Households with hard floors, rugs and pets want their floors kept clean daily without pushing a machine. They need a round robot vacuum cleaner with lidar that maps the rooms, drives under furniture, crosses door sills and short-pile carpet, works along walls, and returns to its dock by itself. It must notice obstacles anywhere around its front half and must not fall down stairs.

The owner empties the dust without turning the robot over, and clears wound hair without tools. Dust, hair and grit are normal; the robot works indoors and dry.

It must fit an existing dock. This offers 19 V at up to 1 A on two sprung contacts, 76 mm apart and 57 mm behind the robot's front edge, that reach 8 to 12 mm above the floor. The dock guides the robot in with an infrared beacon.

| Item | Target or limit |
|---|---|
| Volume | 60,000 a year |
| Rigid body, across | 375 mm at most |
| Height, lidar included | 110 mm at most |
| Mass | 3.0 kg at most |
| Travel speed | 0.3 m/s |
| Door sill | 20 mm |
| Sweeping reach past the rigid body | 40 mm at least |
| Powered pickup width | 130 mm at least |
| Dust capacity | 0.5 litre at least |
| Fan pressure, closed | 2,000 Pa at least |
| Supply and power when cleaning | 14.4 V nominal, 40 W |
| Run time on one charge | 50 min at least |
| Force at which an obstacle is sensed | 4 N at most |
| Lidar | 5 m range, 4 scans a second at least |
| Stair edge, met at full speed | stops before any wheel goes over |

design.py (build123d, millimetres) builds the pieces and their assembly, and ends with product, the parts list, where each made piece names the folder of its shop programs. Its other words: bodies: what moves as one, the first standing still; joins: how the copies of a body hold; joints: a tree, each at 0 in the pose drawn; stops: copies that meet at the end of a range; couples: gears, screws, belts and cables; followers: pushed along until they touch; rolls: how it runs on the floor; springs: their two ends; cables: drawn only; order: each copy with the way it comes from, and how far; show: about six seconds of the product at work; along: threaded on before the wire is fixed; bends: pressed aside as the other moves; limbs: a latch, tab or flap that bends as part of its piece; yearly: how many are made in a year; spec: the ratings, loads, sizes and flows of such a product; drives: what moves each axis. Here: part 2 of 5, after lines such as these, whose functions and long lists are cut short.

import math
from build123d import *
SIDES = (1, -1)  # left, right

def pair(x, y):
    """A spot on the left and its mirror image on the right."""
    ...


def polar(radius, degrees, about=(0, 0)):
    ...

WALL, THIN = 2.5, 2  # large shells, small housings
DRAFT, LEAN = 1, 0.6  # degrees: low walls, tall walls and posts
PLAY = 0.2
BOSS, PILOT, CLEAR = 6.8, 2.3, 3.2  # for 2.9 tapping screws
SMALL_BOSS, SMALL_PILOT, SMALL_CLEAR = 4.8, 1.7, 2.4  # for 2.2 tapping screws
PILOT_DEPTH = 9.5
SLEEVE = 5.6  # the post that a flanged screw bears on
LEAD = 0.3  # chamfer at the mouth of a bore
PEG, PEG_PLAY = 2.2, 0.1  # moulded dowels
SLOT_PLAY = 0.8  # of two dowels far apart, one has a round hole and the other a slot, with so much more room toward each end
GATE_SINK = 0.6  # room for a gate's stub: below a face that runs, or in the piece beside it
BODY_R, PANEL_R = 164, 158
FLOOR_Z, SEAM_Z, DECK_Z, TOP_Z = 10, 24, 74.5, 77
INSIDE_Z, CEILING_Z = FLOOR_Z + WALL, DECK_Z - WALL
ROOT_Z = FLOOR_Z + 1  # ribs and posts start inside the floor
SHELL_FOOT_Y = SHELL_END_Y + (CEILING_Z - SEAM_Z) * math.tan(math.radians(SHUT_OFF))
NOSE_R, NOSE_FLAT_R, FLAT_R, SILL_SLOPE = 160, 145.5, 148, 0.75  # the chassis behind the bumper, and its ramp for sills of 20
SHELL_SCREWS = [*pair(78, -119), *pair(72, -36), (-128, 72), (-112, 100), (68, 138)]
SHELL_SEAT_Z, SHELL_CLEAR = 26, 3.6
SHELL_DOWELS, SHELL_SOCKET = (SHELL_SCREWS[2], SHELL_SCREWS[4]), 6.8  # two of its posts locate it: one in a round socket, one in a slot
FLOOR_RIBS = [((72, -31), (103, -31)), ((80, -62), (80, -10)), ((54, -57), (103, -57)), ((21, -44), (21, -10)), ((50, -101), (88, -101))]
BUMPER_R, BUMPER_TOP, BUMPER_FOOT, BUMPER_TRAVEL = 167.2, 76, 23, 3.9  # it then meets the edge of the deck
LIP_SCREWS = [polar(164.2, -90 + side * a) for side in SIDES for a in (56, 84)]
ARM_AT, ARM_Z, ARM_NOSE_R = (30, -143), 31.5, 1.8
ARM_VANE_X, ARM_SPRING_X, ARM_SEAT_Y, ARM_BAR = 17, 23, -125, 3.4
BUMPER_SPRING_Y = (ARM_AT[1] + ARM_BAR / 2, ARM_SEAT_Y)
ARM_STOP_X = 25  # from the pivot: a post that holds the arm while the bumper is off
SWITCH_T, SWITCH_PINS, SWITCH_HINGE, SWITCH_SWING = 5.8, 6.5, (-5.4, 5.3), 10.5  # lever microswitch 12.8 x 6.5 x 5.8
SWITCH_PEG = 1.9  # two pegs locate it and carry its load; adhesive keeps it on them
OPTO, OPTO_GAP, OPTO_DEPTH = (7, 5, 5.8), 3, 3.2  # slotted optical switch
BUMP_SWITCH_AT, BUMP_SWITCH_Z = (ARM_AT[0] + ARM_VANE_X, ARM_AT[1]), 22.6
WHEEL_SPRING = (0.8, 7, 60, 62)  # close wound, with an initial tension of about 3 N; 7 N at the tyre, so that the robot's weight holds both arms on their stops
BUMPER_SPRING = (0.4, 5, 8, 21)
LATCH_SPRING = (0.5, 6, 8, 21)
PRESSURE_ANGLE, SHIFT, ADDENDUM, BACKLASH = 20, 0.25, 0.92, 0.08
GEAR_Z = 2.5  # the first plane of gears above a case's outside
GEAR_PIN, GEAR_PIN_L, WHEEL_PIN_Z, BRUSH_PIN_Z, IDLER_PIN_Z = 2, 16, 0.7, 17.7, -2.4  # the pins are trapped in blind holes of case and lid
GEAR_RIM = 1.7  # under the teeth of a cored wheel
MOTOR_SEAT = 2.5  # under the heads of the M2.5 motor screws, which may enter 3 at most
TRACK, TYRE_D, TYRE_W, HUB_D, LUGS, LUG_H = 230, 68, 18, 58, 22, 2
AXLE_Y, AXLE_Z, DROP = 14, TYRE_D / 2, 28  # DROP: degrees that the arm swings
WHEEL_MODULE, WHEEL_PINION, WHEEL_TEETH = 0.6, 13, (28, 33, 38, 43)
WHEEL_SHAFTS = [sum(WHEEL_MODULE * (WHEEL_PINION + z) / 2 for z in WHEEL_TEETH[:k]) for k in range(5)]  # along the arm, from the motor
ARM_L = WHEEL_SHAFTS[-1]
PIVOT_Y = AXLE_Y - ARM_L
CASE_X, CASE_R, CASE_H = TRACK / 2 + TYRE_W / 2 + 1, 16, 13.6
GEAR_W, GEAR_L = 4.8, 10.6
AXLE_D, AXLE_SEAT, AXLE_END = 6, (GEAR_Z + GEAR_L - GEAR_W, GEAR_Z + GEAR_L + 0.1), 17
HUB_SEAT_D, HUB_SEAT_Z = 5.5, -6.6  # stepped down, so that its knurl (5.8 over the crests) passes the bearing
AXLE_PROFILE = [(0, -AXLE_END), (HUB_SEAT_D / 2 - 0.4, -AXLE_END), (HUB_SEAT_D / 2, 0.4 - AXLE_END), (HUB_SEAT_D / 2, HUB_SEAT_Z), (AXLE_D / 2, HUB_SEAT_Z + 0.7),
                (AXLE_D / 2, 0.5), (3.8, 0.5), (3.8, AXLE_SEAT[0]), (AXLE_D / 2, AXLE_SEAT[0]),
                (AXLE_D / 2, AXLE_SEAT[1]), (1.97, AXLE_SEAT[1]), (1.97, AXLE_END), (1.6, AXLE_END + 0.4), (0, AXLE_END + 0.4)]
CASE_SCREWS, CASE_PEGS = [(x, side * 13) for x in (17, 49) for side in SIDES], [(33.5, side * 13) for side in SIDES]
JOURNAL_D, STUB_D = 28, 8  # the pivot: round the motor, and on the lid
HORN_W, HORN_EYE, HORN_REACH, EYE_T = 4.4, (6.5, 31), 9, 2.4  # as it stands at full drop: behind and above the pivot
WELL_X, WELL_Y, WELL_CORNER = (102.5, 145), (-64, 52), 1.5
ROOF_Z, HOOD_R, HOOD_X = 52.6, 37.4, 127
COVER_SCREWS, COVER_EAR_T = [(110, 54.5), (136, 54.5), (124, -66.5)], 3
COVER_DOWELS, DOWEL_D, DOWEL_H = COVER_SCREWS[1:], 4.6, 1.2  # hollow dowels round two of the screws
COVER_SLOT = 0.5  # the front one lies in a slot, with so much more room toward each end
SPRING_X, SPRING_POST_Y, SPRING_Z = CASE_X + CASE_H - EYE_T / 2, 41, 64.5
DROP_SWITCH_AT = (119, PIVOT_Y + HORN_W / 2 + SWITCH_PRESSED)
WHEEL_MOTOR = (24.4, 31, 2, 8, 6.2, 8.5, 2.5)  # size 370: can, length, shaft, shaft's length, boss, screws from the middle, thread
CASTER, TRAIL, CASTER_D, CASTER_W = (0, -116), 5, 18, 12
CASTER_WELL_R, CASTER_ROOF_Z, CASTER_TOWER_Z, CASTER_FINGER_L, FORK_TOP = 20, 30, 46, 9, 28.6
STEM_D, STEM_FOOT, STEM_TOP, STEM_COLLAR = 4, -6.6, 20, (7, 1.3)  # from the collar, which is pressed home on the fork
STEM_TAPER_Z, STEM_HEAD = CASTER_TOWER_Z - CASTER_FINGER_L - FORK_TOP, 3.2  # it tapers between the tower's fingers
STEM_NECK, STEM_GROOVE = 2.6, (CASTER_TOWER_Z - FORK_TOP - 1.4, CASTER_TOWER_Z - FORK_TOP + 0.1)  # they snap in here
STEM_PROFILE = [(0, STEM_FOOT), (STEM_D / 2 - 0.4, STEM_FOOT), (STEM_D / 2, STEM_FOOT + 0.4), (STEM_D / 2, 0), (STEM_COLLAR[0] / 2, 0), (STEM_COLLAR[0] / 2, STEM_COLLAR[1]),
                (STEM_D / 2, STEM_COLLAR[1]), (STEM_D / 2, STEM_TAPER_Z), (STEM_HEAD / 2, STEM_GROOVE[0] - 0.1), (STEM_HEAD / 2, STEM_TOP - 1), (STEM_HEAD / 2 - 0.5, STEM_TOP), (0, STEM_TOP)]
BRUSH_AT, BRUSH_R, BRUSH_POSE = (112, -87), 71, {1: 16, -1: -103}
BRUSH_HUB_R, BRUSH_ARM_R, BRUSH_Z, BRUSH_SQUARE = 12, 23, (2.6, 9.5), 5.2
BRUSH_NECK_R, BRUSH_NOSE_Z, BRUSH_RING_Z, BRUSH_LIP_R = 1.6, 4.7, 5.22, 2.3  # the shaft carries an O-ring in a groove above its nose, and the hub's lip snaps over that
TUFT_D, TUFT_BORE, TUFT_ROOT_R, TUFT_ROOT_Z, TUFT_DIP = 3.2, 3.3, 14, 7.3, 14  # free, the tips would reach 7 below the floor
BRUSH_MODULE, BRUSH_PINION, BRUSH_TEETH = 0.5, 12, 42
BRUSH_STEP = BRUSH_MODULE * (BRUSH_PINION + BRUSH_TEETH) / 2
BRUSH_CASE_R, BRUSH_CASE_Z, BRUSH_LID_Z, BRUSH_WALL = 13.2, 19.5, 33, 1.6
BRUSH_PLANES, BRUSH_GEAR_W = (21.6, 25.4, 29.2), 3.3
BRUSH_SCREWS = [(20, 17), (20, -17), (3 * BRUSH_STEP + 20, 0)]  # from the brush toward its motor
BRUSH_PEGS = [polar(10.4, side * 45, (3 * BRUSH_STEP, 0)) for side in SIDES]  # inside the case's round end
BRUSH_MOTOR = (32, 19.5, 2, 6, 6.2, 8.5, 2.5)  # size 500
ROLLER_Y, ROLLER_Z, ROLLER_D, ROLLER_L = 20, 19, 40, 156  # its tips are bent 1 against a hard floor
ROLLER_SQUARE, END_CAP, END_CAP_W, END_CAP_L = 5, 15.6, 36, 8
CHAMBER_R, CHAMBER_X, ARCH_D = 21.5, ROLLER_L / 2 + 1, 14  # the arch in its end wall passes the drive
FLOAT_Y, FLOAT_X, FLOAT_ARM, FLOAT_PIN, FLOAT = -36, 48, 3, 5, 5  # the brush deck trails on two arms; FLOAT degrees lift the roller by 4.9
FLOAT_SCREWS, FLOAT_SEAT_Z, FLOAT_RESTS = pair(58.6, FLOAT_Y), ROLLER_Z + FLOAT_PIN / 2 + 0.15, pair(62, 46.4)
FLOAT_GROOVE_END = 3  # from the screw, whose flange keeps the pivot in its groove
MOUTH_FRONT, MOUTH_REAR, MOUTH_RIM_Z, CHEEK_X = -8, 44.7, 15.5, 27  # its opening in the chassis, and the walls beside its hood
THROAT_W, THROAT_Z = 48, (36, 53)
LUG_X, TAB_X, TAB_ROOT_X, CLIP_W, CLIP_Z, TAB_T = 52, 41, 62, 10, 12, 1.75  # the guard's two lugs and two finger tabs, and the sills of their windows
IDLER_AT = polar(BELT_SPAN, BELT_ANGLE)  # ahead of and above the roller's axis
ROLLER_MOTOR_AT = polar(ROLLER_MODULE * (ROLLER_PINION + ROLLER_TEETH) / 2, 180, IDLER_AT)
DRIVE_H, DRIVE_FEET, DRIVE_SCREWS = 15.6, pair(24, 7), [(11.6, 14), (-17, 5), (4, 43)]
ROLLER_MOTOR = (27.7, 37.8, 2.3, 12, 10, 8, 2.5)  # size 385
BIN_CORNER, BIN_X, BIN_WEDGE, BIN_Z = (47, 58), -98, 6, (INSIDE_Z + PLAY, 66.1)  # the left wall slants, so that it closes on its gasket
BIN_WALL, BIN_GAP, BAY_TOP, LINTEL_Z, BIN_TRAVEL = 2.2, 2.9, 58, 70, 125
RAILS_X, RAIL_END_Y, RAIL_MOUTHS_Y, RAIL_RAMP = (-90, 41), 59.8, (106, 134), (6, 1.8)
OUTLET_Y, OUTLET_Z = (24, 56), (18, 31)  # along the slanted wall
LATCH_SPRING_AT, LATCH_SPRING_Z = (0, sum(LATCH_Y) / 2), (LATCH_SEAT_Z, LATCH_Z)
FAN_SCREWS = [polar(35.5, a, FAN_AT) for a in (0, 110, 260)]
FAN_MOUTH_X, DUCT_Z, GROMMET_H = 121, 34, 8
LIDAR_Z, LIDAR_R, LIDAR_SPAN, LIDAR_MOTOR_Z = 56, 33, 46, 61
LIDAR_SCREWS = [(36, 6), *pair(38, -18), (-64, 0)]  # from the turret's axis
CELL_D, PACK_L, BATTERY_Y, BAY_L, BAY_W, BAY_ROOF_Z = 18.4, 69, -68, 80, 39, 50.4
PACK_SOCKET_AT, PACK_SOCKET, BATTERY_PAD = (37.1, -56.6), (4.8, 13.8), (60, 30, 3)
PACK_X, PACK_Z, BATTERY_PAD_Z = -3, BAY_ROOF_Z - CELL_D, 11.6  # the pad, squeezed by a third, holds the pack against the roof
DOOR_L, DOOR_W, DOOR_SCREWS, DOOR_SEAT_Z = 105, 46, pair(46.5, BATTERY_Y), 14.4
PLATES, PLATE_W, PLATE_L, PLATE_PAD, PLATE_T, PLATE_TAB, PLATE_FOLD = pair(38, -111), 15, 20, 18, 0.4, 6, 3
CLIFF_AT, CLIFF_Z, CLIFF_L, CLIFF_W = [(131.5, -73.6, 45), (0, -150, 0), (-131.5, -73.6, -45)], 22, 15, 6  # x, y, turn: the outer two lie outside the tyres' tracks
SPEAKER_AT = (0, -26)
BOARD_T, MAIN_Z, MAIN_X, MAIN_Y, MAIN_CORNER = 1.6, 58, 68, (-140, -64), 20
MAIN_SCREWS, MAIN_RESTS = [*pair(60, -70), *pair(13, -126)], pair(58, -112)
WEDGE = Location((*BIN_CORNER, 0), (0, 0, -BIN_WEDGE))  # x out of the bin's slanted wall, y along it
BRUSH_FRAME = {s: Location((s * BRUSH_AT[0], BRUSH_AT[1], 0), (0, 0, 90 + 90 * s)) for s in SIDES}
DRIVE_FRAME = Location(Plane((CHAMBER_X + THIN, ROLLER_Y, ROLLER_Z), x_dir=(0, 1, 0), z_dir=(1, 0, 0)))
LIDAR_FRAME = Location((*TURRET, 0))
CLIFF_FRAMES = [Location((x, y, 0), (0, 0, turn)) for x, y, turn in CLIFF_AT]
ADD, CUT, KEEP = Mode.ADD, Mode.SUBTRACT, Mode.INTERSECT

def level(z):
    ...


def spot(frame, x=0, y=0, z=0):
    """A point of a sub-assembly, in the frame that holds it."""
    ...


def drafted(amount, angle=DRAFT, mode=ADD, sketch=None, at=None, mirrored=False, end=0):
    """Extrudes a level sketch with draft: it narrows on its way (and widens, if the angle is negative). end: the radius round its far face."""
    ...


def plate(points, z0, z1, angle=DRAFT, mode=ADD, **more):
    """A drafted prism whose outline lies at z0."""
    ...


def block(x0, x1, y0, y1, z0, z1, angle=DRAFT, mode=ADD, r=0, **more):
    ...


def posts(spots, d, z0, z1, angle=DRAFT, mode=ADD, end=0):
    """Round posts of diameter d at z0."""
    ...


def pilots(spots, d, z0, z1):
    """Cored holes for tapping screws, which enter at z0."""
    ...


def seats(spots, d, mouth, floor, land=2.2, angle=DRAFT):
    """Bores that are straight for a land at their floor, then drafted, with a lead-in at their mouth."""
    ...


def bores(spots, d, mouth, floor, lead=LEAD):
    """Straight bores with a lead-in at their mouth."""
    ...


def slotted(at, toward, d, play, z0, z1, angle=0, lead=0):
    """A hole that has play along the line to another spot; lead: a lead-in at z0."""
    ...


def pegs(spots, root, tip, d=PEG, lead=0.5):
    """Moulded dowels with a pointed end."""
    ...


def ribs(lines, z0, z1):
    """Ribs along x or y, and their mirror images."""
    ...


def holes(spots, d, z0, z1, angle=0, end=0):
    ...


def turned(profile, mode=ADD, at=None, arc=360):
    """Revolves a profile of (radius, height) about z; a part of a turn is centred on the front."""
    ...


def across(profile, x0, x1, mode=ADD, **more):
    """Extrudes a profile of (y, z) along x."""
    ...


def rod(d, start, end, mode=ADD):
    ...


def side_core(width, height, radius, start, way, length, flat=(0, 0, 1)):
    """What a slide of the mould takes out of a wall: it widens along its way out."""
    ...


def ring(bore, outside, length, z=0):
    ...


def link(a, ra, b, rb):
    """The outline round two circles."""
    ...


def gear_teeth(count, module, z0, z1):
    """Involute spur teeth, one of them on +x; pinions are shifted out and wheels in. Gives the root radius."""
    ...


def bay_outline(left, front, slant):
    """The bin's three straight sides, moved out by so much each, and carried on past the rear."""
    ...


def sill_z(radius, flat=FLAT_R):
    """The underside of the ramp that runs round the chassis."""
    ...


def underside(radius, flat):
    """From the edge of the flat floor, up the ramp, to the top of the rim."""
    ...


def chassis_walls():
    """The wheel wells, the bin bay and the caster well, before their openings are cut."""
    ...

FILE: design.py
def dish(radius, flat):
    """The floor with its ramp and rim, and the walls that are filleted to it."""
    lift, blank, skirt = WALL * math.hypot(1, SILL_SLOPE), BODY_R + 10, min(radius - 1, BODY_R - WALL)
    with BuildPart() as floor:
        turned([(0, FLOOR_Z), (blank, FLOOR_Z), (blank, sill_z(blank, flat) + lift), (flat - (lift - WALL) / SILL_SLOPE, INSIDE_Z, 1.5), (0, INSIDE_Z)])
        bare, walls = floor.part, chassis_walls()
        add(walls)
        fillet(new_edges(bare, walls, combined=floor.part), WALL / 2)
        turned([(radius - WALL - 0.5, ROOT_Z), (radius + 1, ROOT_Z), (radius + 1, SEAM_Z), (radius - WALL, SEAM_Z)])
        turned([*underside(radius, flat), (skirt, SEAM_Z), (skirt, TOP_Z), (blank + 1, TOP_Z), (blank + 1, 0), (flat, 0)], CUT)
    return floor.part


def caster_bore():
    """Four fingers hold the caster's stem in it, and let it go at a pull of about 15 N."""
    bore, head, lip = STEM_D / 2 + 0.1, STEM_HEAD / 2 + 0.1, STEM_NECK / 2 + 0.05
    return [(0, CASTER_ROOF_Z), (bore + 0.4, CASTER_ROOF_Z), (bore, CASTER_ROOF_Z + 0.4), (bore, CASTER_TOWER_Z - CASTER_FINGER_L), (head, CASTER_TOWER_Z - 1.5),
            (lip, CASTER_TOWER_Z - 0.9), (lip, CASTER_TOWER_Z - 0.5), (head, CASTER_TOWER_Z), (0, CASTER_TOWER_Z)]


def brush_screws():
    return [spot(BRUSH_FRAME[side], x, y)[:2] for side in SIDES for x, y in BRUSH_SCREWS]


def lidar_screws():
    return [spot(LIDAR_FRAME, x, y)[:2] for x, y in LIDAR_SCREWS]


def make_chassis():
    (well_in, well_out), well_rear = WELL_X, WELL_Y[1]
    end, cap_end, saddle = CHAMBER_X + THIN, -CHAMBER_X - THIN - END_CAP_L - 1.6, FLOAT_X + FLOAT_ARM / 2 + 0.4
    bulkhead, bay_front, bay_rear = BIN_CORNER[1] - BIN_GAP, BATTERY_Y - BAY_W / 2, BATTERY_Y + BAY_W / 2
    spring_x, switches, opto_x, opto_y = ARM_AT[0] + ARM_SPRING_X, [Pos(*p) for p in pair(*BUMP_SWITCH_AT)], OPTO[0] / 2 + 0.1, OPTO[1] / 2 + 0.1
    cliff_x, cliff_y, socket_x, socket_y = CLIFF_L / 2 + 0.1, CLIFF_W / 2 + 0.1, PACK_SOCKET[0] / 2 + 0.1, PACK_SOCKET[1] / 2 + 0.1
    tall_posts = [(MAIN_SCREWS, MAIN_Z), (lidar_screws(), LIDAR_Z), (brush_screws(), BRUSH_LID_Z - THIN), ([p for at in COVER_SCREWS for p in pair(*at)], AXLE_Z)]
    dowels = [p for at in COVER_DOWELS for p in pair(*at)]
    with BuildPart() as chassis:
        # walls round the roller
        block(cap_end - THIN, end - 1, MOUTH_FRONT - 2.8, MOUTH_REAR + THIN, MOUTH_RIM_Z, ROOT_Z, -DRAFT)
        block(-4, 4, -1.4, 1, ROLLER_Z, ROOT_Z, -DRAFT, at=[Pos(*p) for p in FLOAT_RESTS])  # the brush deck hangs on these
        block(CHEEK_X, CHEEK_X + 1.6, MOUTH_REAR + 0.6, bulkhead, BAY_TOP, ROOT_Z, -LEAN, mirrored=True)
        block(0.4 - THROAT_W / 2, THROAT_W / 2 - 0.4, MOUTH_REAR - 1, bulkhead, ROOT_Z, THROAT_Z[0], LEAN)
        # battery bay, caster tower, speaker ring and cliff sensor seats
        with BuildPart():
            block(-DOOR_L / 2 - THIN, DOOR_L / 2 + THIN, BATTERY_Y - DOOR_W / 2 - THIN, BATTERY_Y + DOOR_W / 2 + THIN, INSIDE_Z + THIN, ROOT_Z, -DRAFT, r=7)
            block(-BAY_L / 2 - WALL, BAY_L / 2 + WALL, bay_front - WALL, bay_rear + WALL, ROOT_Z, BAY_ROOF_Z + WALL, LEAN, r=4.5, end=3)
            fillet(faces().filter_by_position(Axis.Z, INSIDE_Z + THIN, INSIDE_Z + THIN)[0].inner_wires()[0].edges(), WALL / 2)
        posts(DOOR_SCREWS, 14, DOOR_SEAT_Z + 2 * THIN, ROOT_Z, -DRAFT)
        posts(DOOR_SCREWS, 6, DOOR_SEAT_Z + 13, ROOT_Z, -DRAFT)
        posts([CASTER], STEM_D + 3.2, CASTER_TOWER_Z, CASTER_ROOF_Z, -DRAFT)
        posts([SPEAKER_AT], SPEAKER_D + 3, INSIDE_Z + 3, ROOT_Z, 0)
        block(-CLIFF_L / 2 - 1.8, CLIFF_L / 2 + 1.8, -CLIFF_W / 2 - 1.8, CLIFF_W / 2 + 1.8, CLIFF_Z, ROOT_Z, -DRAFT, r=1, at=CLIFF_FRAMES)
        # posts and bosses
        posts([at for at in SHELL_SCREWS if at not in SHELL_DOWELS], 10, SHELL_SEAT_Z, ROOT_Z, -DRAFT)
        posts(SHELL_DOWELS, 10.4, SHELL_SEAT_Z + 1.5, ROOT_Z, -DRAFT)
        posts(FLOAT_SCREWS, BOSS, FLOAT_SEAT_Z, ROOT_Z, -DRAFT)
        block(saddle, FLOAT_SCREWS[0][0], FLOAT_Y - 4.3, FLOAT_Y + 4.3, FLOAT_SEAT_Z, ROOT_Z, -DRAFT, r=1, mirrored=True)
        for spots, top in tall_posts:
            posts(spots, 6.2, top, ROOT_Z, -LEAN)
        posts(MAIN_RESTS, 3, MAIN_Z, ROOT_Z, -LEAN)
        pegs(dowels, AXLE_Z, AXLE_Z + DOWEL_H, DOWEL_D, LEAD)
        for spots, shoulder, top in ((FAN_SCREWS, DUCT_Z - THIN, DUCT_Z + GROMMET_H), (pair(*ARM_AT), ARM_Z - 3 - PLAY, ARM_Z + 3 + PLAY)):
            posts(spots, 7.6, shoulder, ROOT_Z, -LEAN)
            posts(spots, SLEEVE - 0.1, top, shoulder, -LEAN)
            pilots(spots, PILOT, top, top - PILOT_DEPTH)
        # seats of the bumper's switches and springs
        block(-opto_x - 1.1, opto_x + 1.1, -opto_y - 1.1, opto_y + 1.1, BUMP_SWITCH_Z + 1.2, ROOT_Z, -DRAFT, at=switches)
        block(-opto_x, opto_x, -opto_y, opto_y, BUMP_SWITCH_Z + 1.2, BUMP_SWITCH_Z, 0, CUT, at=switches)
        block(0.8 - opto_x, opto_x - 0.8, 0.8 - opto_y, opto_y - 0.8, BUMP_SWITCH_Z, ROOT_Z, DRAFT, CUT, at=switches)
        block(spring_x - 4, spring_x + 4, ARM_SEAT_Y + 0.04, ARM_SEAT_Y + 1.8, ARM_Z + 3.5, ROOT_Z, -LEAN, mirrored=True)
        block(-1.5, 1.5, -2.2, 0, ARM_Z + 1, ROOT_Z, -LEAN, at=[Pos(*p) for p in pair(ARM_AT[0] + ARM_STOP_X, ARM_AT[1] - ARM_BAR / 2 - 0.5)])
        for offset, top in ((-3.3, ARM_Z + 3), (0, ARM_Z - BUMPER_SPRING[1] / 2 - 0.1), (3.3, ARM_Z + 3)):
            block(spring_x + offset - 0.6, spring_x + offset + 0.6, ARM_SEAT_Y - 5, ARM_SEAT_Y + 1, top, ROOT_Z, -LEAN, mirrored=True)
        # ribs in the floor
        ribs(FLOOR_RIBS, ROOT_Z, INSIDE_Z + 6)
        # the floor itself, with its ramp, rim and walls
        for flat, arc in ((FLAT_R, 360), (NOSE_FLAT_R, 180)):
            turned([(flat - 2, FLOOR_Z - 0.5), (BODY_R + 4, FLOOR_Z - 0.5), (BODY_R + 4, sill_z(BODY_R + 4, flat) + 1)], CUT, arc=arc)
        for radius, flat, mode in ((BODY_R, FLAT_R, CUT), (NOSE_R, NOSE_FLAT_R, KEEP)):
            with BuildPart():
                add(dish(radius, flat))
                block(-200, 200, -200, SHELL_FOOT_Y - 0.4, FLOOR_Z, TOP_Z, DRAFT, mode)
        holes([(x, y + BUMPER_TRAVEL / 2) for x, y in LIP_SCREWS], 14, SEAM_Z, FLOOR_Z, -DRAFT)
        # wheel wells with the saddles of the pivots
        plate([(well_in + THIN, PIVOT_Y + 2), (well_out - THIN, PIVOT_Y + 2), (well_out - THIN, well_rear - THIN, WELL_CORNER), (well_in + THIN, well_rear - THIN, WELL_CORNER)],
              AXLE_Z, FLOOR_Z, LEAN, CUT, mirrored=True)
        add(saddles(1) + saddles(-1), mode=CUT)
        # opening for the brush deck and its drive, the saddles of its pivots, and the ramp into the bin
        block(cap_end - 0.15, end + 1.35, MOUTH_FRONT - 0.15, MOUTH_REAR, FLOOR_Z, ROLLER_Z, -DRAFT, CUT)
        block(end, end + DRIVE_H + 2.8, ROLLER_Y - 12.6, ROLLER_Y + 12.6, INSIDE_Z, FLOOR_Z, 0, CUT)
        groove = link((FLOAT_Y, ROLLER_Z), FLOAT_PIN / 2 + 0.15, (FLOAT_Y, FLOAT_SEAT_Z + 1), FLOAT_PIN / 2 + 0.3)
        for side, (x, _) in zip(SIDES, FLOAT_SCREWS):
            add(Solid.extrude(Plane.YZ.offset(side * FLOAT_X) * groove, (x - side * (FLOAT_X + FLOAT_GROOVE_END), 0, 0)), mode=CUT)
        holes(pair(saddle + 3.4, FLOAT_Y), 3.6, ROLLER_Z - FLOAT_PIN / 2 - THIN, FLOOR_Z, -DRAFT)
        with BuildPart(mode=CUT):
            block(-THROAT_W / 2, THROAT_W / 2, ROLLER_Y, bulkhead + 5, MOUTH_RIM_Z, BAY_TOP, -LEAN)
            across([(MOUTH_REAR - 0.5, MOUTH_RIM_Z), (bulkhead - 2.2, THROAT_Z[0]), (bulkhead + 6, THROAT_Z[0]), (bulkhead + 6, MOUTH_RIM_Z)], -THROAT_W, THROAT_W, CUT)
        with BuildPart(mode=CUT):
            block(THIN - THROAT_W / 2 + 0.4, THROAT_W / 2 - THIN - 0.4, MOUTH_REAR, bulkhead - 2.4, FLOOR_Z, THROAT_Z[0] - 8, LEAN)
            across([(MOUTH_REAR + 2, FLOOR_Z), (MOUTH_REAR + 2.1, MOUTH_RIM_Z + 0.5), (bulkhead, THROAT_Z[0]), (bulkhead, FLOOR_Z)], -THROAT_W, THROAT_W, KEEP)
        # bin bay with its two rails, which end in ramps, and the notch for the fan duct
        (right, left), (right_y, left_y), (run, rise) = RAILS_X, RAIL_MOUTHS_Y, RAIL_RAMP
        with BuildPart(mode=Mode.PRIVATE) as bay:
            plate([(x, y, WALL / 2) if y < 100 else (x, y) for x, y in bay_outline(0.3, BIN_GAP - 0.6, BIN_GAP - 0.6)], FLOOR_Z, BAY_TOP, -LEAN)
        with BuildPart(mode=CUT):
            add(bay.part)
            split(bisect_by=level(INSIDE_Z))
            fillet(edges().group_by(Axis.Z)[0].sort_by(Axis.Y)[:-1], WALL / 2)
        with BuildPart(mode=CUT):
            add(bay.part)
            with BuildPart(mode=CUT):
                plate([(BIN_X - 5, 50), (70, 50), (70, left_y), (left + 3, left_y), (left, left_y - run), (left, RAIL_END_Y), (right, RAIL_END_Y), (right, right_y - run), (right - 3, right_y), (BIN_X - 5, right_y)],
                      FLOOR_Z, INSIDE_Z + rise)
                for y, x0, x1 in ((right_y, BIN_X - 5, 0), (left_y, 0, 70)):
                    across([(y - 2 * run, INSIDE_Z + rise), (y, INSIDE_Z - rise), (y, INSIDE_Z + rise)], x0, x1, CUT)
        block(-1, 8, OUTLET_Y[0] - 4.2, OUTLET_Y[1] + 4.2, INSIDE_Z, BAY_TOP, -LEAN, CUT, at=[WEDGE])
        block(BIN_GAP - 0.5, BIN_GAP + 1.5, OUTLET_Y[0] - 5, OUTLET_Y[1] + 5, OUTLET_Z[0], ROOT_Z, -LEAN, at=[WEDGE])
        # battery bay, door recess and the seat of the pack's socket
        block(-DOOR_L / 2 - PLAY, DOOR_L / 2 + PLAY, BATTERY_Y - DOOR_W / 2 - PLAY, BATTERY_Y + DOOR_W / 2 + PLAY, FLOOR_Z, FLOOR_Z + THIN, 0, CUT, r=5)
        block(-4, 4, BATTERY_Y, BATTERY_Y + DOOR_W / 2 + PLAY + GATE_SINK, FLOOR_Z, FLOOR_Z + THIN, 0, CUT)  # takes the door's gate, and a fingernail
        block(-BAY_L / 2, BAY_L / 2, bay_front, bay_rear, FLOOR_Z + THIN, BAY_ROOF_Z, LEAN, CUT, r=2, end=WALL / 2)
        for x0, x1, rows in ((-BAY_L / 2 - 1, PACK_X - PACK_L / 2 - 0.7, (-9, 9)), (PACK_X + PACK_L / 2 + 0.7, BAY_L / 2 + 1, (14,))):  # ribs keep the pack off its socket and lead
            block(x0, x1, -0.6, 0.6, FLOOR_Z + 6, BAY_ROOF_Z + 1, -LEAN, at=[Pos(0, BATTERY_Y - y) for y in rows])
        holes(DOOR_SCREWS, 10, FLOOR_Z + THIN, DOOR_SEAT_Z + THIN, DRAFT)
        pilots(DOOR_SCREWS, PILOT, DOOR_SEAT_Z + THIN, DOOR_SEAT_Z + THIN + 9)
        block(-socket_x, socket_x, -socket_y, socket_y, BAY_ROOF_Z - WALL / 2, BAY_ROOF_Z + WALL, 0, CUT, at=[Pos(*PACK_SOCKET_AT)])
        # caster, side brushes, speaker grille, cliff windows and the slots of the charging plates
        holes([CASTER], 2 * CASTER_WELL_R, FLOOR_Z, CASTER_ROOF_Z, DRAFT, end=WALL / 2)
        turned(caster_bore(), CUT, [Pos(*CASTER)])
        block(-5, 5, -0.6, 0.6, CASTER_TOWER_Z - CASTER_FINGER_L, CASTER_TOWER_Z, -LEAN, CUT, at=[Location((*CASTER, 0), (0, 0, a)) for a in (0, 90)])
        holes(pair(*BRUSH_AT), 12.6, FLOOR_Z, BRUSH_CASE_Z)
        holes(pair(*BRUSH_AT), 2 * BRUSH_CASE_R + 0.4, BRUSH_CASE_Z - 0.3, SEAM_Z, -DRAFT)
        holes([SPEAKER_AT], SPEAKER_D + 0.3, INSIDE_Z + 3, INSIDE_Z)
        holes([SPEAKER_AT, *(polar(4.5, a, SPEAKER_AT) for a in range(0, 360, 60)), *(polar(9, a, SPEAKER_AT) for a in range(0, 360, 30))], 2.8, FLOOR_Z, INSIDE_Z)
        block(-cliff_x, cliff_x, -cliff_y, cliff_y, CLIFF_Z, CLIFF_Z - 3, 0, CUT, at=CLIFF_FRAMES)
        block(-cliff_x, cliff_x, -cliff_y, cliff_y, CLIFF_Z - 3, FLOOR_Z, -DRAFT, CUT, at=CLIFF_FRAMES)
        block(-PLATE_TAB / 2 - 0.3, PLATE_TAB / 2 + 0.3, PLATE_L / 2 - 0.3, PLATE_L / 2 + 1.5, FLOOR_Z, INSIDE_Z, 0, CUT, at=[Location((*p, 0), (0, 0, a)) for p in PLATES for a in (0, 180)])
        # screw holes; tall posts are cored from below
        holes(SHELL_SCREWS, 6.4, SHELL_SEAT_Z - THIN, FLOOR_Z, -DRAFT)
        holes(SHELL_SCREWS, SHELL_CLEAR, SHELL_SEAT_Z - THIN, SHELL_SEAT_Z)
        bores(SHELL_DOWELS[:1], SHELL_SOCKET, SHELL_SEAT_Z + 1.5, SHELL_SEAT_Z)
        slotted(*SHELL_DOWELS[::-1], SHELL_SOCKET, SLOT_PLAY - 0.2, SHELL_SEAT_Z + 1.5, SHELL_SEAT_Z, lead=LEAD)
        pilots(FLOAT_SCREWS, PILOT, FLOAT_SEAT_Z, INSIDE_Z)
        holes(dowels, PILOT, AXLE_Z, AXLE_Z + DOWEL_H)
        for spots, top in tall_posts:
            pilots(spots, PILOT, top, top - PILOT_DEPTH)
        for spots, top in [*tall_posts, (FAN_SCREWS, DUCT_Z + GROMMET_H - 2), (pair(*ARM_AT), ARM_Z + 3)]:
            holes(spots, 3.4, top - PILOT_DEPTH - 1.5, FLOOR_Z, -LEAN)
    return chassis.part


def make_battery_door():
    length, width = (size + 2 * PLAY for size in BATTERY_PAD[:2])
    with BuildPart() as door:
        block(-DOOR_L / 2, DOOR_L / 2, -DOOR_W / 2, DOOR_W / 2, FLOOR_Z, FLOOR_Z + THIN, 0, r=5)
        posts(pair(DOOR_SCREWS[0][0], 0), 9.6, FLOOR_Z + THIN, DOOR_SEAT_Z + THIN)
        holes(pair(DOOR_SCREWS[0][0], 0), 6.4, FLOOR_Z, DOOR_SEAT_Z, DRAFT)
        holes(pair(DOOR_SCREWS[0][0], 0), CLEAR, DOOR_SEAT_Z, DOOR_SEAT_Z + THIN)
        block(-length / 2, length / 2, -width / 2, width / 2, FLOOR_Z + THIN, BATTERY_PAD_Z, 0, CUT, r=1)
    return door.part


def make_battery_pad():
    return pad(*BATTERY_PAD)


def charging_plate(fold):
    """A plate under the floor with two tabs through it, folded over inside or, as stamped, straight."""
    t, half, top = PLATE_T, PLATE_L / 2, INSIDE_Z - FLOOR_Z
    stretch = PLATE_FOLD - t + math.pi / 2 * 1.5 * t
    tab = [(half - 2 * t, -t), (half + t, -t, 2 * t - 0.001), (half + t, top + t, 2 * t - 0.001), (half - PLATE_FOLD, top + t), (half - PLATE_FOLD, top), (half, top, t), (half, 0, t), (half - 2 * t, 0)]
    if not fold:
        tab = [*tab[:2], (half + t, top - t + stretch), (half, top - t + stretch), *tab[-2:]]
    with BuildPart() as contact:
        with BuildSketch(level(-t)):
            RectangleRounded(PLATE_W, PLATE_PAD, 2)
        extrude(amount=t)
        across([(half - 3, -t), *tab[1:-1], (half - 3, 0)], -PLATE_TAB / 2, PLATE_TAB / 2, at=[Rot(0, 0, a) for a in (0, 180)])
    return contact.part


def make_charging_plate():
    return charging_plate(fold=True)


def make_caster_fork():
    with BuildPart() as fork:
        add(caster_body())
        add(caster_pin_cores(), mode=CUT)
    return fork.part


def caster_body():
    roof, half, r, foot, flat = CASTER_D + 1.2, CASTER_W / 2 + 0.5, CASTER_WELL_R - 1, 3, 10
    y0, y1 = TRAIL - CASTER_D / 2 - 1, TRAIL + CASTER_D / 2 + 1
    with BuildPart() as fork:
        block(-half - 1.6, half + 1.6, y0 - 1.6, y1 + 3, foot + 0.5, roof + 1.8, r=3)
        turned([(0, foot + 0.5), (flat - 0.4, foot + 0.5), (r - 1, 11.2), (r - 1, roof + 3), (0, roof + 3)], KEEP)
        turned([(0, foot), (flat, foot), (r - 0.3, 10.8, 3), (r, roof + 3), (r - 1.6, roof + 3), (r - 1.9, 11.6, 1.4), (flat - 0.7, foot + 1.6), (0, foot + 1.6)])  # the cone rides up sills
        posts([(0, 0)], STEM_D + 4, FORK_TOP, roof + 1, -DRAFT)
        block(-half - 0.2, half + 0.2, y0, y1, foot, roof, DRAFT, CUT, r=2.5)
        bores([(0, 0)], STEM_D - 0.06, FORK_TOP, FORK_TOP + STEM_FOOT - 0.6)
    return fork.part


def caster_pin_cores():
    return [Solid.make_cylinder(1.48, 22, Plane((0, TRAIL, CASTER_D / 2), z_dir=(side, 0, 0))) for side in SIDES]


def make_caster_wheel():
    r, half = CASTER_D / 2, CASTER_W / 2
    side = [(1.6, 2.5), (1.7, half), (3.2, half), (3.3, 1), (r - 2.6, 1), (r - 2.5, half), (r - 1, half), (r - 0.1, half / 2, 6)]
    with BuildPart() as wheel:
        turned([*side, (r, 0), *((p[0], -p[1], *p[2:]) for p in reversed(side))])
    return wheel.part


def make_caster_stem():
    with BuildPart() as stem:
        turned(STEM_PROFILE)
        turned([(STEM_NECK / 2, STEM_GROOVE[0]), (STEM_D, STEM_GROOVE[0]), (STEM_D, STEM_GROOVE[1]), (STEM_NECK / 2, STEM_GROOVE[1])], CUT)
    return stem.part


# ---------------------------------------------------------------- wheel modules
# In an arm's frame x runs from the pivot to the axle and z points outboard.

def gear_pins():
    return [(x, 0) for x in WHEEL_SHAFTS[1:-1]]


def horn_point(behind, above):
    """A point of the horn, given at full drop, as the arm stands on the floor."""
    return spot(Rot(0, 0, DROP), behind, above)[:2]

def make_left_gear_case():
    half, (eye_u, eye_v), step = HORN_W / 2, HORN_EYE, WELL_X[0] + THIN + 0.3 - CASE_X
    bore = WHEEL_MOTOR[0] / 2 + PLAY
    with BuildPart() as case:
        drafted(-CASE_H, LEAN, sketch=link((0, 0), CASE_R, (ARM_L, 0), CASE_R).moved(Pos(0, 0, CASE_H)))
        horn = [(-half, CASE_R - 2), (half, CASE_R - 2), (half, 26), (HORN_REACH, eye_v - 2), (HORN_REACH, eye_v + 2.4), (eye_u - 2, eye_v + 2.4), (-half, 28)]
        plate([horn_point(*p) for p in horn], CASE_H, CASE_H - EYE_T, LEAN)  # thin enough for the spring's hook
        plate([horn_point(*p) for p in [*horn[:3], (-half, 26)]], CASE_H, 6, LEAN)  # presses the drop switch
        drafted(THIN - CASE_H, LEAN, CUT, link((0, 0), CASE_R - 1.8, (ARM_L, 0), CASE_R - 1.8).moved(Pos(0, 0, CASE_H)), end=THIN / 2)
        turned([(bore, 0), (JOURNAL_D / 2 + 1.2, 0), (JOURNAL_D / 2 + 0.9, step), (JOURNAL_D / 2, step), (JOURNAL_D / 2, step - 2.8), (bore + 0.3, step - 2.8)])  # sleeve and pivot
        inside, outside = case.edges().filter_by(GeomType.CIRCLE).filter_by_position(Axis.Z, 0, 0).filter_by(lambda edge: edge.is_closed).sort_by(SortBy.RADIUS)
        fillet(inside, 0.8)  # the motor's can is rounder still
        fillet(outside, 0.6)
        posts([(ARM_L, 0)], 17, 0, -6)
        fillet(case.edges(Select.LAST).group_by(Axis.Z)[-1], THIN / 2)
        posts(CASE_SCREWS + CASE_PEGS, SMALL_BOSS - 0.2, CASE_H, THIN, -LEAN)
        posts(gear_pins(), 4.6, THIN, GEAR_Z - 0.1, 0)
        bores([(ARM_L, 0)], 12.98, THIN, -4.5, 0.5)  # 686 bearing
        holes([(ARM_L, 0)], 11, -4.5, -6)
        bores(gear_pins(), GEAR_PIN - 0.015, GEAR_Z - 0.1, WHEEL_PIN_Z)
        seats(CASE_PEGS, PEG, CASE_H, CASE_H - 6.5, 1, LEAN)
        pilots(CASE_SCREWS, SMALL_PILOT, CASE_H, THIN + 1)
        holes([horn_point(*HORN_EYE)], 2, CASE_H, CASE_H - EYE_T)
        motor_face(WHEEL_MOTOR, (0, 0), 90, 0, THIN)
    return case.part


def motor_screws(motor, at, turn):
    return [polar(motor[5], turn + a, at) for a in (0, 180)]


def motor_face(motor, at, turn, face, z):
    """Holes for a motor's boss and screws in a wall from face to z, with pads under the heads."""
    screws, seat = motor_screws(motor, at, turn), face + math.copysign(MOTOR_SEAT, z - face)
    posts(screws, 5, z, seat, 0)
    bores([at], motor[4] + 0.1, face, z)
    holes(screws, motor[6] + 0.25, face, seat)


def make_right_gear_case():
    return mirror(make_left_gear_case(), Plane.XZ)


def make_gear_lid():
    top, wall = CASE_H + THIN, WELL_X[1] - THIN - CASE_X
    with BuildPart() as lid:
        drafted(THIN, 0, sketch=link((0, 0), CASE_R, (ARM_L, 0), CASE_R).moved(Pos(0, 0, CASE_H)))
        posts([(0, 0), (ARM_L, 0)], 12, top, wall - 0.5, 0)
        posts([(0, 0)], STUB_D, wall - 0.5, wall + THIN + 0.3, 0)
        posts(gear_pins(), 4.6, GEAR_Z + GEAR_L + 0.1, wall - 0.5, 0)
        holes([(0, 0)], STUB_D - 3.4, CASE_H, wall + 0.5, DRAFT)
        pegs(CASE_PEGS, CASE_H, CASE_H - 6)  # they enter before the pins and the axle do
        bores([(ARM_L, 0)], 7.97, CASE_H, CASE_H + 2.8)  # sintered bush 4 x 8 x 3, trapped between this lip and the axle's shoulder
        holes([(ARM_L, 0)], 5, CASE_H, wall)
        bores(gear_pins(), GEAR_PIN + 0.09, GEAR_Z + GEAR_L + 0.1, WHEEL_PIN_Z + GEAR_PIN_L + 0.1, 0.5)
        holes(CASE_SCREWS, SMALL_CLEAR, CASE_H, top)
    return lid.part


def pinion(count, module, length, shaft, depth):
    with BuildPart() as gear:
        root = gear_teeth(count, module, 0, length)
        posts([(0, 0)], 2 * root - 0.6, length, depth + 1)
        bores([(0, 0)], shaft - 0.05, 0, depth)  # pressed on the knurl of the motor's shaft, until its end stops it
    return gear.part


def running_bore(d, length):
    bores([(0, 0)], d, 0, length / 2)
    bores([(0, 0)], d, length, length / 2)


def cored_wheel(count, module, width, hub_r):
    """A gear's wheel from z = 0, cored from below between hub and rim."""
    root = gear_teeth(count, module, 0, width)
    turned([(hub_r, 0), (root - GEAR_RIM, 0), (root - GEAR_RIM, width - THIN), (hub_r, width - THIN)], CUT)


def rim_middle(count, module):
    """The middle of a cored wheel's rim, whose face runs clear of case and neighbours."""
    return module * (count / 2 - 1.25 - SHIFT) - GEAR_RIM / 2, 0, 0


def cluster_gear(count):
    with BuildPart() as gear:
        cored_wheel(count, WHEEL_MODULE, GEAR_W, 2.8)
        gear_teeth(WHEEL_PINION, WHEEL_MODULE, GEAR_W, GEAR_L)
        running_bore(GEAR_PIN + 0.1, GEAR_L)
    return gear.part


def make_wheel_pinion():
    return pinion(WHEEL_PINION, WHEEL_MODULE, GEAR_W + 0.4, WHEEL_MOTOR[2], WHEEL_MOTOR[3] - GEAR_Z + 0.1)


def make_first_gear():
    return cluster_gear(WHEEL_TEETH[0])


def make_second_gear():
    return cluster_gear(WHEEL_TEETH[1])


def make_third_gear():
    return cluster_gear(WHEEL_TEETH[2])


def make_axle_gear():
    with BuildPart() as gear:
        cored_wheel(WHEEL_TEETH[3], WHEEL_MODULE, GEAR_W, 5.2)
        bores([(0, 0)], AXLE_D - 0.06, 0, GEAR_W)
    return gear.part


def make_axle():
    with BuildPart() as axle:
        turned(AXLE_PROFILE)
    return axle.part


def make_wheel_hub():
    r, half = HUB_D / 2, TYRE_W / 2
    with BuildPart() as hub:  # z = 0 is the middle of the tread
        turned([(0, -half), (r - 0.3, -half), (r, 0), (r - 0.3, half), (r - 1.9, half), (r - 2.2, THIN - half, THIN / 2), (10.8, THIN - half, THIN / 2), (10.6, half - 2), (9.3, half - 2),
                (9.1, THIN - half, THIN / 2), (5.4, THIN - half, THIN / 2), (5.2, 3.4), (0, 3.4)])
        block(4.5, r - 1.5, -0.6, 0.6, THIN / 2 - half, 2.5, LEAN, at=[Rot(0, 0, a) for a in range(0, 360, 60)])
        seats([(0, 0)], HUB_SEAT_D - 0.09, 3.4, CASE_X - TRACK / 2 - AXLE_END, 6, LEAN)  # the axle's end stops on its floor
    return hub.part


def make_tyre():
    r, half, base, step = HUB_D / 2, TYRE_W / 2, TYRE_D / 2 - LUG_H, 360 / LUGS
    with BuildPart() as tyre:
        turned([(r - 0.3, -half), (base - 0.2, -half), (base, 0), (base - 0.2, half), (r - 0.3, half), (r, 0)])
        for side in SIDES:  # two staggered rows of lugs
            lug = Face(Wire([Edge.make_three_point_arc(*(polar(TYRE_D / 2, a * 0.28 * step) for a in (-1, 0, 1))),
                             *Wire.make_polygon([polar(TYRE_D / 2, 0.28 * step), polar(base - 1, 0.34 * step), polar(base - 1, -0.34 * step), polar(TYRE_D / 2, -0.28 * step)], close=False).edges()]))
            drafted(side * half, DRAFT, sketch=lug, at=[Rot(0, 0, (k + (side > 0) / 2) * step - step / 2) for k in range(LUGS)])
    return tyre.part


def saddles(side, reach=1):
    """The seats of an arm's pivot in the walls of its well; they reach so far past the outside."""
    ends = ((JOURNAL_D, WELL_X[0] + 3, -side), (STUB_D, WELL_X[1] - 3, side))
    return [Solid.make_cylinder(d / 2 + 0.15, 3 + reach, Plane((side * x, PIVOT_Y, AXLE_Z), z_dir=(way, 0, 0))) for d, x, way in ends]


def make_left_wheel_cover():
    (x0, x1), (y0, y1), (switch_x, switch_y) = WELL_X, WELL_Y, DROP_SWITCH_AT
    axle, (rear, front) = lambda x: (x, AXLE_Y, AXLE_Z), COVER_DOWELS
    pins = [(switch_x + side * SWITCH_PINS / 2, switch_y) for side in SIDES]
    with BuildPart() as cover:
        block(x0, HOOD_X, y0, y1 + 5, AXLE_Z, TOP_Z, LEAN)
        rod(2 * HOOD_R, axle(x0 - 1), axle(x1), KEEP)
        block(x0, x1, y0, y1, AXLE_Z, ROOF_Z, LEAN, r=2)
        fillet(cover.faces().filter_by(Plane.XY).sort_by(Axis.Z)[-1].edges().filter_by(lambda edge: x0 + 1 < edge.center().X < HOOD_X and abs(edge.center().Y - AXLE_Y) < HOOD_R - 1), THIN / 2)  # the hood's root
        with BuildSketch(level(AXLE_Z)):
            add([link(p, BOSS / 2, (p[0], p[1] - 3), BOSS / 2) for p in COVER_SCREWS[:2]])
            add(link((front[0], front[1] - COVER_SLOT), BOSS / 2, (front[0], front[1] + 3), BOSS / 2))
        drafted(COVER_EAR_T)
        block(SPRING_X - 1.8, SPRING_X + 1.8, SPRING_POST_Y, SPRING_POST_Y + 3, ROOF_Z, CEILING_Z - 0.4, LEAN)  # the spring's rear hook drops over this, and the shell keeps it on
        across([(SPRING_POST_Y + 2, ROOF_Z), (y1 - 1, ROOF_Z), (SPRING_POST_Y + 2, SPRING_Z - 2)], SPRING_X - 0.8, SPRING_X + 0.8)
        posts(pins, SWITCH_PEG, ROOF_Z, ROOF_Z + 4.5, 0)
        block(x0 + THIN, x1 - THIN, y0 + THIN, y1 - THIN, AXLE_Z, ROOF_Z - THIN, LEAN, CUT, r=1.3, end=THIN / 2)
        with BuildPart(mode=CUT) as hood:
            block(x0 + THIN, HOOD_X - THIN + 0.2, y0, y1, AXLE_Z, TOP_Z, LEAN)
            rod(2 * (HOOD_R - 1.9), axle(x0), axle(x1), KEEP)
            fillet(hood.edges().filter_by(GeomType.ELLIPSE), THIN / 2)
        block(CASE_X + 6, CASE_X + CASE_H + THIN, AXLE_Y - 12, AXLE_Y - 4, ROOF_Z - THIN, AXLE_Z + CASE_R, 0)  # the arm's upper stop
        block(CASE_X + 5.4, CASE_X + CASE_H + 0.6, PIVOT_Y - 16, PIVOT_Y + HORN_W / 2, ROOF_Z, ROOF_Z - THIN, 0, CUT)  # its rear end stops the horn
        add(saddles(1), mode=CUT)
        holes(COVER_SCREWS[:2], CLEAR, AXLE_Z, AXLE_Z + COVER_EAR_T)
        bores([rear], DOWEL_D + PEG_PLAY, AXLE_Z, AXLE_Z + DOWEL_H + 0.2)
        slotted(front, rear, CLEAR, COVER_SLOT, AXLE_Z, AXLE_Z + COVER_EAR_T)
        slotted(front, rear, DOWEL_D + PEG_PLAY, COVER_SLOT, AXLE_Z, AXLE_Z + DOWEL_H + 0.2, lead=LEAD)
        holes(COVER_SCREWS[:2], 5.9, AXLE_Z + COVER_EAR_T, ROOF_Z, -LEAN)  # room for the heads
        slotted(front, rear, 5.9, COVER_SLOT / 2, AXLE_Z + COVER_EAR_T, ROOF_Z, -LEAN)
    return cover.part


def make_right_wheel_cover():
    return mirror(make_left_wheel_cover(), Plane.YZ)


def spring_tube(spring, length):
    return ring(spring[1] - 2 * spring[0], spring[1], length)


WHEEL_SPRING_Y = (PIVOT_Y + horn_point(HORN_REACH, HORN_EYE[1] - 2)[0], SPRING_POST_Y)


def make_wheel_spring():
    """Its hooks reach on into the horn's eye and round the post, and are not drawn"""
    return spring_tube(WHEEL_SPRING, WHEEL_SPRING_Y[1] - WHEEL_SPRING_Y[0])


def make_bumper_spring():
    return spring_tube(BUMPER_SPRING, BUMPER_SPRING_Y[1] - BUMPER_SPRING_Y[0])


def make_latch_spring():
    return spring_tube(LATCH_SPRING, LATCH_SPRING_Z[1] - LATCH_SPRING_Z[0])


# ---------------------------------------------------------------- side brushes
# In a drive's frame x runs from the brush to its motor.

def brush_pins():
    return [(BRUSH_STEP, 0), (2 * BRUSH_STEP, 0)]


def brush_flange(z):
    with BuildSketch(level(z)) as flange:
        add(link((0, 0), BRUSH_CASE_R + 0.3, (3 * BRUSH_STEP, 0), BRUSH_CASE_R + 0.3))
        add([link(p, 3.6, (min(p[0], 3 * BRUSH_STEP + 8), p[1] * 0.6), 5) for p in BRUSH_SCREWS])
    return flange.sketch


def make_brush_case():
    floor = BRUSH_CASE_Z + BRUSH_WALL
    room = lambda r, z: link((0, 0), r, (3 * BRUSH_STEP, 0), r).moved(Pos(0, 0, z))
    with BuildPart() as case:
        drafted(THIN, 0, sketch=brush_flange(BRUSH_LID_Z - THIN))
        drafted(BRUSH_CASE_Z - BRUSH_LID_Z + THIN, sketch=room(BRUSH_CASE_R, BRUSH_LID_Z - THIN), end=1.5 * BRUSH_WALL)
        drafted(floor - BRUSH_LID_Z, mode=CUT, sketch=room(BRUSH_CASE_R - 1.5, BRUSH_LID_Z), end=BRUSH_WALL / 2)
        posts([(0, 0)], 12, BRUSH_CASE_Z, FLOOR_Z + 1)
        fillet(case.edges(Select.LAST).group_by(Axis.Z)[-1], BRUSH_WALL / 2)
        posts([(0, 0)], 11, floor, BRUSH_PLANES[0] - 0.1, 0)
        posts(brush_pins(), 4.4, BRUSH_CASE_Z, BRUSH_PIN_Z - 1.2, 0)
        for pin, plane in zip(brush_pins(), BRUSH_PLANES):
            posts([pin], 4.4, floor, plane - 0.1, LEAN)
        holes([(0, 0)], 8.2, BRUSH_PLANES[0], FLOOR_Z, LEAN)
        bores([(0, 0)], 8.2, BRUSH_PLANES[0] - 0.1, BRUSH_PLANES[0] - 0.5)
        for pin, plane in zip(brush_pins(), BRUSH_PLANES):
            bores([pin], GEAR_PIN - 0.03, plane - 0.1, BRUSH_PIN_Z)
        holes(BRUSH_SCREWS, CLEAR, BRUSH_LID_Z - THIN, BRUSH_LID_Z)
    return case.part


def make_brush_lid():
    top = BRUSH_LID_Z + BRUSH_WALL
    with BuildPart() as lid:
        drafted(BRUSH_WALL, 0, sketch=brush_flange(BRUSH_LID_Z))
        for pin, plane in zip(brush_pins(), BRUSH_PLANES[1:]):
            posts([pin], 4.2, BRUSH_LID_Z, plane + BRUSH_GEAR_W + 0.15, LEAN)
        posts([(0, 0)], 8, top, top + BRUSH_WALL, 0)  # takes the brush's thrust
        pegs(BRUSH_PEGS, BRUSH_LID_Z, BRUSH_LID_Z - 6)
        bores([(0, 0)], 4.8, BRUSH_LID_Z, top + 0.15, 0.5)
        for pin, plane in zip(brush_pins(), BRUSH_PLANES[1:]):
            bores([pin], GEAR_PIN + 0.06, plane + BRUSH_GEAR_W + 0.15, BRUSH_PIN_Z + GEAR_PIN_L + 0.1, 0.4)
        holes(BRUSH_SCREWS, CLEAR, BRUSH_LID_Z, top)
        motor_face(BRUSH_MOTOR, (3 * BRUSH_STEP, 0), 90, top, BRUSH_LID_Z)
    return lid.part


def make_brush_pinion():
    return pinion(BRUSH_PINION, BRUSH_MODULE, BRUSH_GEAR_W + 0.4, BRUSH_MOTOR[2], BRUSH_MOTOR[3] - (BRUSH_LID_Z + BRUSH_WALL - BRUSH_PLANES[2] - BRUSH_GEAR_W - 0.1))


def make_brush_gear():
    length = BRUSH_GEAR_W + BRUSH_PLANES[1] - BRUSH_PLANES[0]
    with BuildPart() as gear:
        cored_wheel(BRUSH_TEETH, BRUSH_MODULE, BRUSH_GEAR_W, 2.6)
        gear_teeth(BRUSH_PINION, BRUSH_MODULE, BRUSH_GEAR_W, length)
        running_bore(GEAR_PIN + 0.1, length)
    return gear.part


def make_brush_shaft_gear():
    z0, z1, foot, half = BRUSH_PLANES[0], BRUSH_PLANES[0] + BRUSH_GEAR_W, BRUSH_Z[1] - 3, BRUSH_SQUARE / 2
    with BuildPart() as gear:
        root = gear_teeth(BRUSH_TEETH, BRUSH_MODULE, z0, z1)
        turned([(5.6, z0), (root - 1.6, z0), (root - 1.6, z1 - THIN), (5.6, z1 - THIN)], CUT)
        posts([(0, 0)], 8, z0, FLOOR_Z + 0.6, LEAN)
        block(-half, half, -half, half, FLOOR_Z + 0.6, foot, LEAN, r=0.6)
        posts([(0, 0)], 4.6, BRUSH_LID_Z + BRUSH_WALL, z1, -LEAN)
        holes([(0, 0)], 2.5, BRUSH_LID_Z + BRUSH_WALL, foot + 2.5, LEAN)
        block(half - 1.5, half + 1, -half - 1, half + 1, foot, foot + GATE_SINK, mode=CUT)  # a step keeps the gate's stub off the brush
        neck, nose = BRUSH_NECK_R, BRUSH_NOSE_Z
        turned([(0, foot + 1), (neck + 0.5, foot + 1), (neck + 0.5, nose + 1.1), (neck, nose + 1.1), (neck, nose), (neck + 0.5, nose), (neck + 0.5, nose - 1), (neck + 0.1, nose - 1.4), (0, nose - 1.4)])  # two slides form the ring's groove; the collar above it backs the ring while the lip passes
    return gear.part


def tuft_frames():
    """One for each tuft, with z along its bristles."""
    dip = math.radians(TUFT_DIP)
    return [Rot(0, 0, a) * Location(Plane((TUFT_ROOT_R, 0, TUFT_ROOT_Z), x_dir=(0, 1, 0), z_dir=(math.cos(dip), 0, -math.sin(dip)))) for a in (0, 120, 240)]


def brush_hub_body():
    (bottom, top), r, half = BRUSH_Z, BRUSH_HUB_R, BRUSH_SQUARE / 2 + 0.1
    with BuildPart() as hub:
        turned([(0, bottom), (r - 4, bottom, 6), (r - 0.1, bottom + 3.5, 3), (r, top), (0, top)])
        plate([(r - 4.5, -3.1), (BRUSH_ARM_R, -2.9), (BRUSH_ARM_R, 2.9), (r - 4.5, 3.1)], top, bottom + 0.1, 3, at=[Rot(0, 0, a) for a in (0, 120, 240)])
        turned([(5.6, top), (r - 1.9, top), (r - 2.1, bottom + 4), (r - 4.6, bottom + 1.9), (5.7, bottom + 1.9)], CUT)
        posts([(0, 0)], 10, top - 1, FLOOR_Z + 0.6, 0)  # seats it on the shaft's shoulder
        block(-half, half, -half, half, FLOOR_Z + 0.6, top - 3.1, 0, CUT)
        turned([(0, bottom), (BRUSH_LIP_R + 0.4, bottom), (BRUSH_LIP_R + 0.4, BRUSH_RING_Z + 0.11), (BRUSH_LIP_R, BRUSH_RING_Z + 0.51), (BRUSH_LIP_R, top - 3.4),
                (BRUSH_LIP_R + 0.3, top - 3.1), (BRUSH_LIP_R + 0.3, top - 2.5), (0, top - 2.5)], CUT)  # the lip, sloped on both sides
    return hub.part


def make_brush_hub():
    with BuildPart() as hub:
        add(brush_hub_body())
        turned([(0, -1), (TUFT_BORE / 2, 0), (TUFT_BORE / 2, 16), (0, 16)], CUT, tuft_frames())
    return hub.part


# ---------------------------------------------------------------- roller and its drive

def housing_pin_cores():
    return [Solid.make_cylinder(PILOT / 2, 16, Plane(spot(DRIVE_FRAME, u, v, -9), z_dir=(1, 0, 0))) for u, v in DRIVE_FEET]


def housing_windows(way):
    """For the guard's lugs in the rear wall, or its tabs in the front wall."""
    return [side_core(CLIP_W + 1, 3, 0.3, (x, ROLLER_Y + way * (CHAMBER_R - 0.5), CLIP_Z + 1.5), (0, way, 0), 3.5) for x, _ in pair(LUG_X if way > 0 else TAB_X, 0)]


def hood_mouth():
    """What lies behind the hood's mouth, whose face leans back."""
    with BuildPart() as behind:
        block(-THROAT_W, THROAT_W, BIN_CORNER[1] - BIN_GAP - 2.2, BIN_CORNER[1] + 2, THROAT_Z[1] + THIN, ROLLER_Z, -LEAN)
    return behind.part


def housing_body():
    end, bulkhead, lintel, half = CHAMBER_X + THIN, BIN_CORNER[1] - BIN_GAP, THROAT_Z[1], THROAT_W / 2
    front, rear, cap_end = ROLLER_Y - CHAMBER_R, ROLLER_Y + CHAMBER_R, -CHAMBER_X - END_CAP_L - 0.4
    axis = lambda x: (x, ROLLER_Y, ROLLER_Z)
    cap_y0, cap_y1, cap_top = ROLLER_Y - END_CAP_W / 2 - PLAY, ROLLER_Y + END_CAP_W / 2 + PLAY, ROLLER_Z + END_CAP / 2 + 0.1
    with BuildPart() as housing:
        block(-end, end, -10, 50, ROLLER_Z, ROLLER_Z + 30)
        rod(2 * (CHAMBER_R + THIN), axis(-end - 1), axis(end + 1), KEEP)
        block(-end, end, front - THIN, rear + THIN, ROLLER_Z, FLOOR_Z, LEAN)
        for z, angle in ((cap_top + THIN, DRAFT), (FLOOR_Z, LEAN)):
            block(cap_end - THIN, -end + 2, cap_y0 - THIN, cap_y1 + THIN, ROLLER_Z, z, angle)
        with BuildPart():  # hood over the ramp: it slides between the cheeks of the chassis
            block(-half - THIN, half + THIN, ROLLER_Y - 10, bulkhead, ROLLER_Z, BAY_TOP, LEAN)
            across([(ROLLER_Y - 12, ROLLER_Z), (ROLLER_Y - 12, 38), (bulkhead - 6, lintel + THIN), (bulkhead, lintel + THIN), (bulkhead, ROLLER_Z)], -THROAT_W, THROAT_W, KEEP)
            add(hood_mouth(), mode=CUT)
        for u, v in DRIVE_FEET:
            block(end - 10, end, ROLLER_Y + u - 2.6, ROLLER_Y + u + 2.6, ROLLER_Z, ROLLER_Z + v + 3)
        # trailing arms with their pivots, and the ears on which the deck hangs
        for z in (ROLLER_Z + 5, ROLLER_Z - 3):
            block(FLOAT_X - FLOAT_ARM / 2, FLOAT_X + FLOAT_ARM / 2, FLOAT_Y - 3.5, front - 0.5, ROLLER_Z, z, mirrored=True)
        plate([(FLOAT_X - 1, FLOAT_Y + 8), (FLOAT_X + 1, FLOAT_Y + 8), (FLOAT_X + 14, front - 0.5), (FLOAT_X - 6, front - 0.5)], ROLLER_Z, ROLLER_Z + THIN, mirrored=True)
        for side, (x, _) in zip(SIDES, FLOAT_SCREWS):
            rod(FLOAT_PIN, (side * FLOAT_X, FLOAT_Y, ROLLER_Z), (x - side * (FLOAT_GROOVE_END + 0.25), FLOAT_Y, ROLLER_Z))
        block(-4, 4, -4, 1.4, ROLLER_Z, ROLLER_Z + WALL, at=[Pos(*p) for p in FLOAT_RESTS])
        with BuildPart(mode=CUT):
            block(-CHAMBER_X, CHAMBER_X, -10, 50, ROLLER_Z, ROLLER_Z + 30)
            rod(2 * CHAMBER_R, axis(-end), axis(end), KEEP)
            fillet(edges().filter_by(GeomType.ELLIPSE), THIN / 2)
        block(-CHAMBER_X, CHAMBER_X, front, rear, ROLLER_Z, FLOOR_Z, -LEAN, CUT)
        with BuildPart(mode=CUT):
            block(-half - 0.1, half + 0.1, ROLLER_Y - 6, bulkhead + 2, ROLLER_Z, BAY_TOP, LEAN)
            across([(ROLLER_Y - 8, ROLLER_Z), (ROLLER_Y - 8, 37.5), (bulkhead - 5.6, lintel), (bulkhead + 3, lintel), (bulkhead + 3, ROLLER_Z)], -THROAT_W, THROAT_W, KEEP)
            fillet(edges().filter_by(lambda edge: abs(edge.center().X) > 1 and edge.center().Z > 40), THIN / 2)
        block(-half - 0.1, half + 0.1, ROLLER_Y, bulkhead, ROLLER_Z, FLOOR_Z, -LEAN, CUT)
        for z, angle, roof in ((cap_top, DRAFT, 0.6), (FLOOR_Z, -LEAN, 0)):
            block(cap_end, -CHAMBER_X + 3, cap_y0 - 0.1, cap_y1 + 0.1, ROLLER_Z, z, angle, CUT, r=THIN / 2, end=roof)
        rod(ARCH_D, axis(CHAMBER_X - 1), axis(end + 1), CUT)
        block(CHAMBER_X - 1, end + 1, ROLLER_Y - ARCH_D / 2, ROLLER_Y + ARCH_D / 2, ROLLER_Z, FLOOR_Z, -LEAN, CUT)
    return housing.part


def make_roller_housing():
    with BuildPart() as housing:
        add(housing_body())
        add([*housing_pin_cores(), *housing_windows(1), *housing_windows(-1)], mode=CUT)
    return housing.part


def drive_rooms(inset):
    """Round the belt, and round the gears."""
    return [link((0, 0), 12.8 - inset, IDLER_AT, 16.4 - inset), link(IDLER_AT, 16.3 - inset, ROLLER_MOTOR_AT, 14.4 - inset)]


def drive_outline(z, inset, lugs=()):
    """The roller drive's case, seen along the roller, with lugs at the spots given."""
    with BuildSketch(level(z)) as shape:
        add(drive_rooms(inset))
        for (u, v), r in lugs:
            add(link((u, v), r, (u - math.copysign(min(abs(u) - 3, 14), u + 4), v - 3 * (v > 40)), r + 0.3))
    return shape.sketch


def make_drive_case():
    with BuildPart() as case:
        drafted(THIN, sketch=drive_outline(0, -0.3, [(p, 3.6) for p in DRIVE_FEET + DRIVE_SCREWS]))
        drafted(DRIVE_H - THIN, LEAN, sketch=drive_outline(THIN, 0))
        posts(DRIVE_SCREWS, SMALL_BOSS + 0.4, THIN, DRIVE_H, LEAN)
        for room in drive_rooms(1.8):
            drafted(THIN - DRIVE_H, LEAN, CUT, room.moved(Pos(0, 0, DRIVE_H)), end=THIN / 2)
        posts([(0, 0)], 23.4, THIN, 7, DRAFT)
        posts([IDLER_AT], 6, THIN, GEAR_Z - 0.1, 0)
        bores([(0, 0)], 19.1, 7, THIN, 0.5)  # 6800 bearing, bonded
        holes([(0, 0)], 15, 0, THIN)
        posts([IDLER_AT], 5.4, 0, IDLER_PIN_Z - 1.2)
        bores([IDLER_AT], 2.97, GEAR_Z - 0.1, IDLER_PIN_Z)
        pilots(DRIVE_SCREWS, SMALL_PILOT, DRIVE_H, THIN + 1)
        holes(DRIVE_FEET, CLEAR, 0, THIN)
        motor_face(ROLLER_MOTOR, ROLLER_MOTOR_AT, 90, 0, THIN)
    return case.part
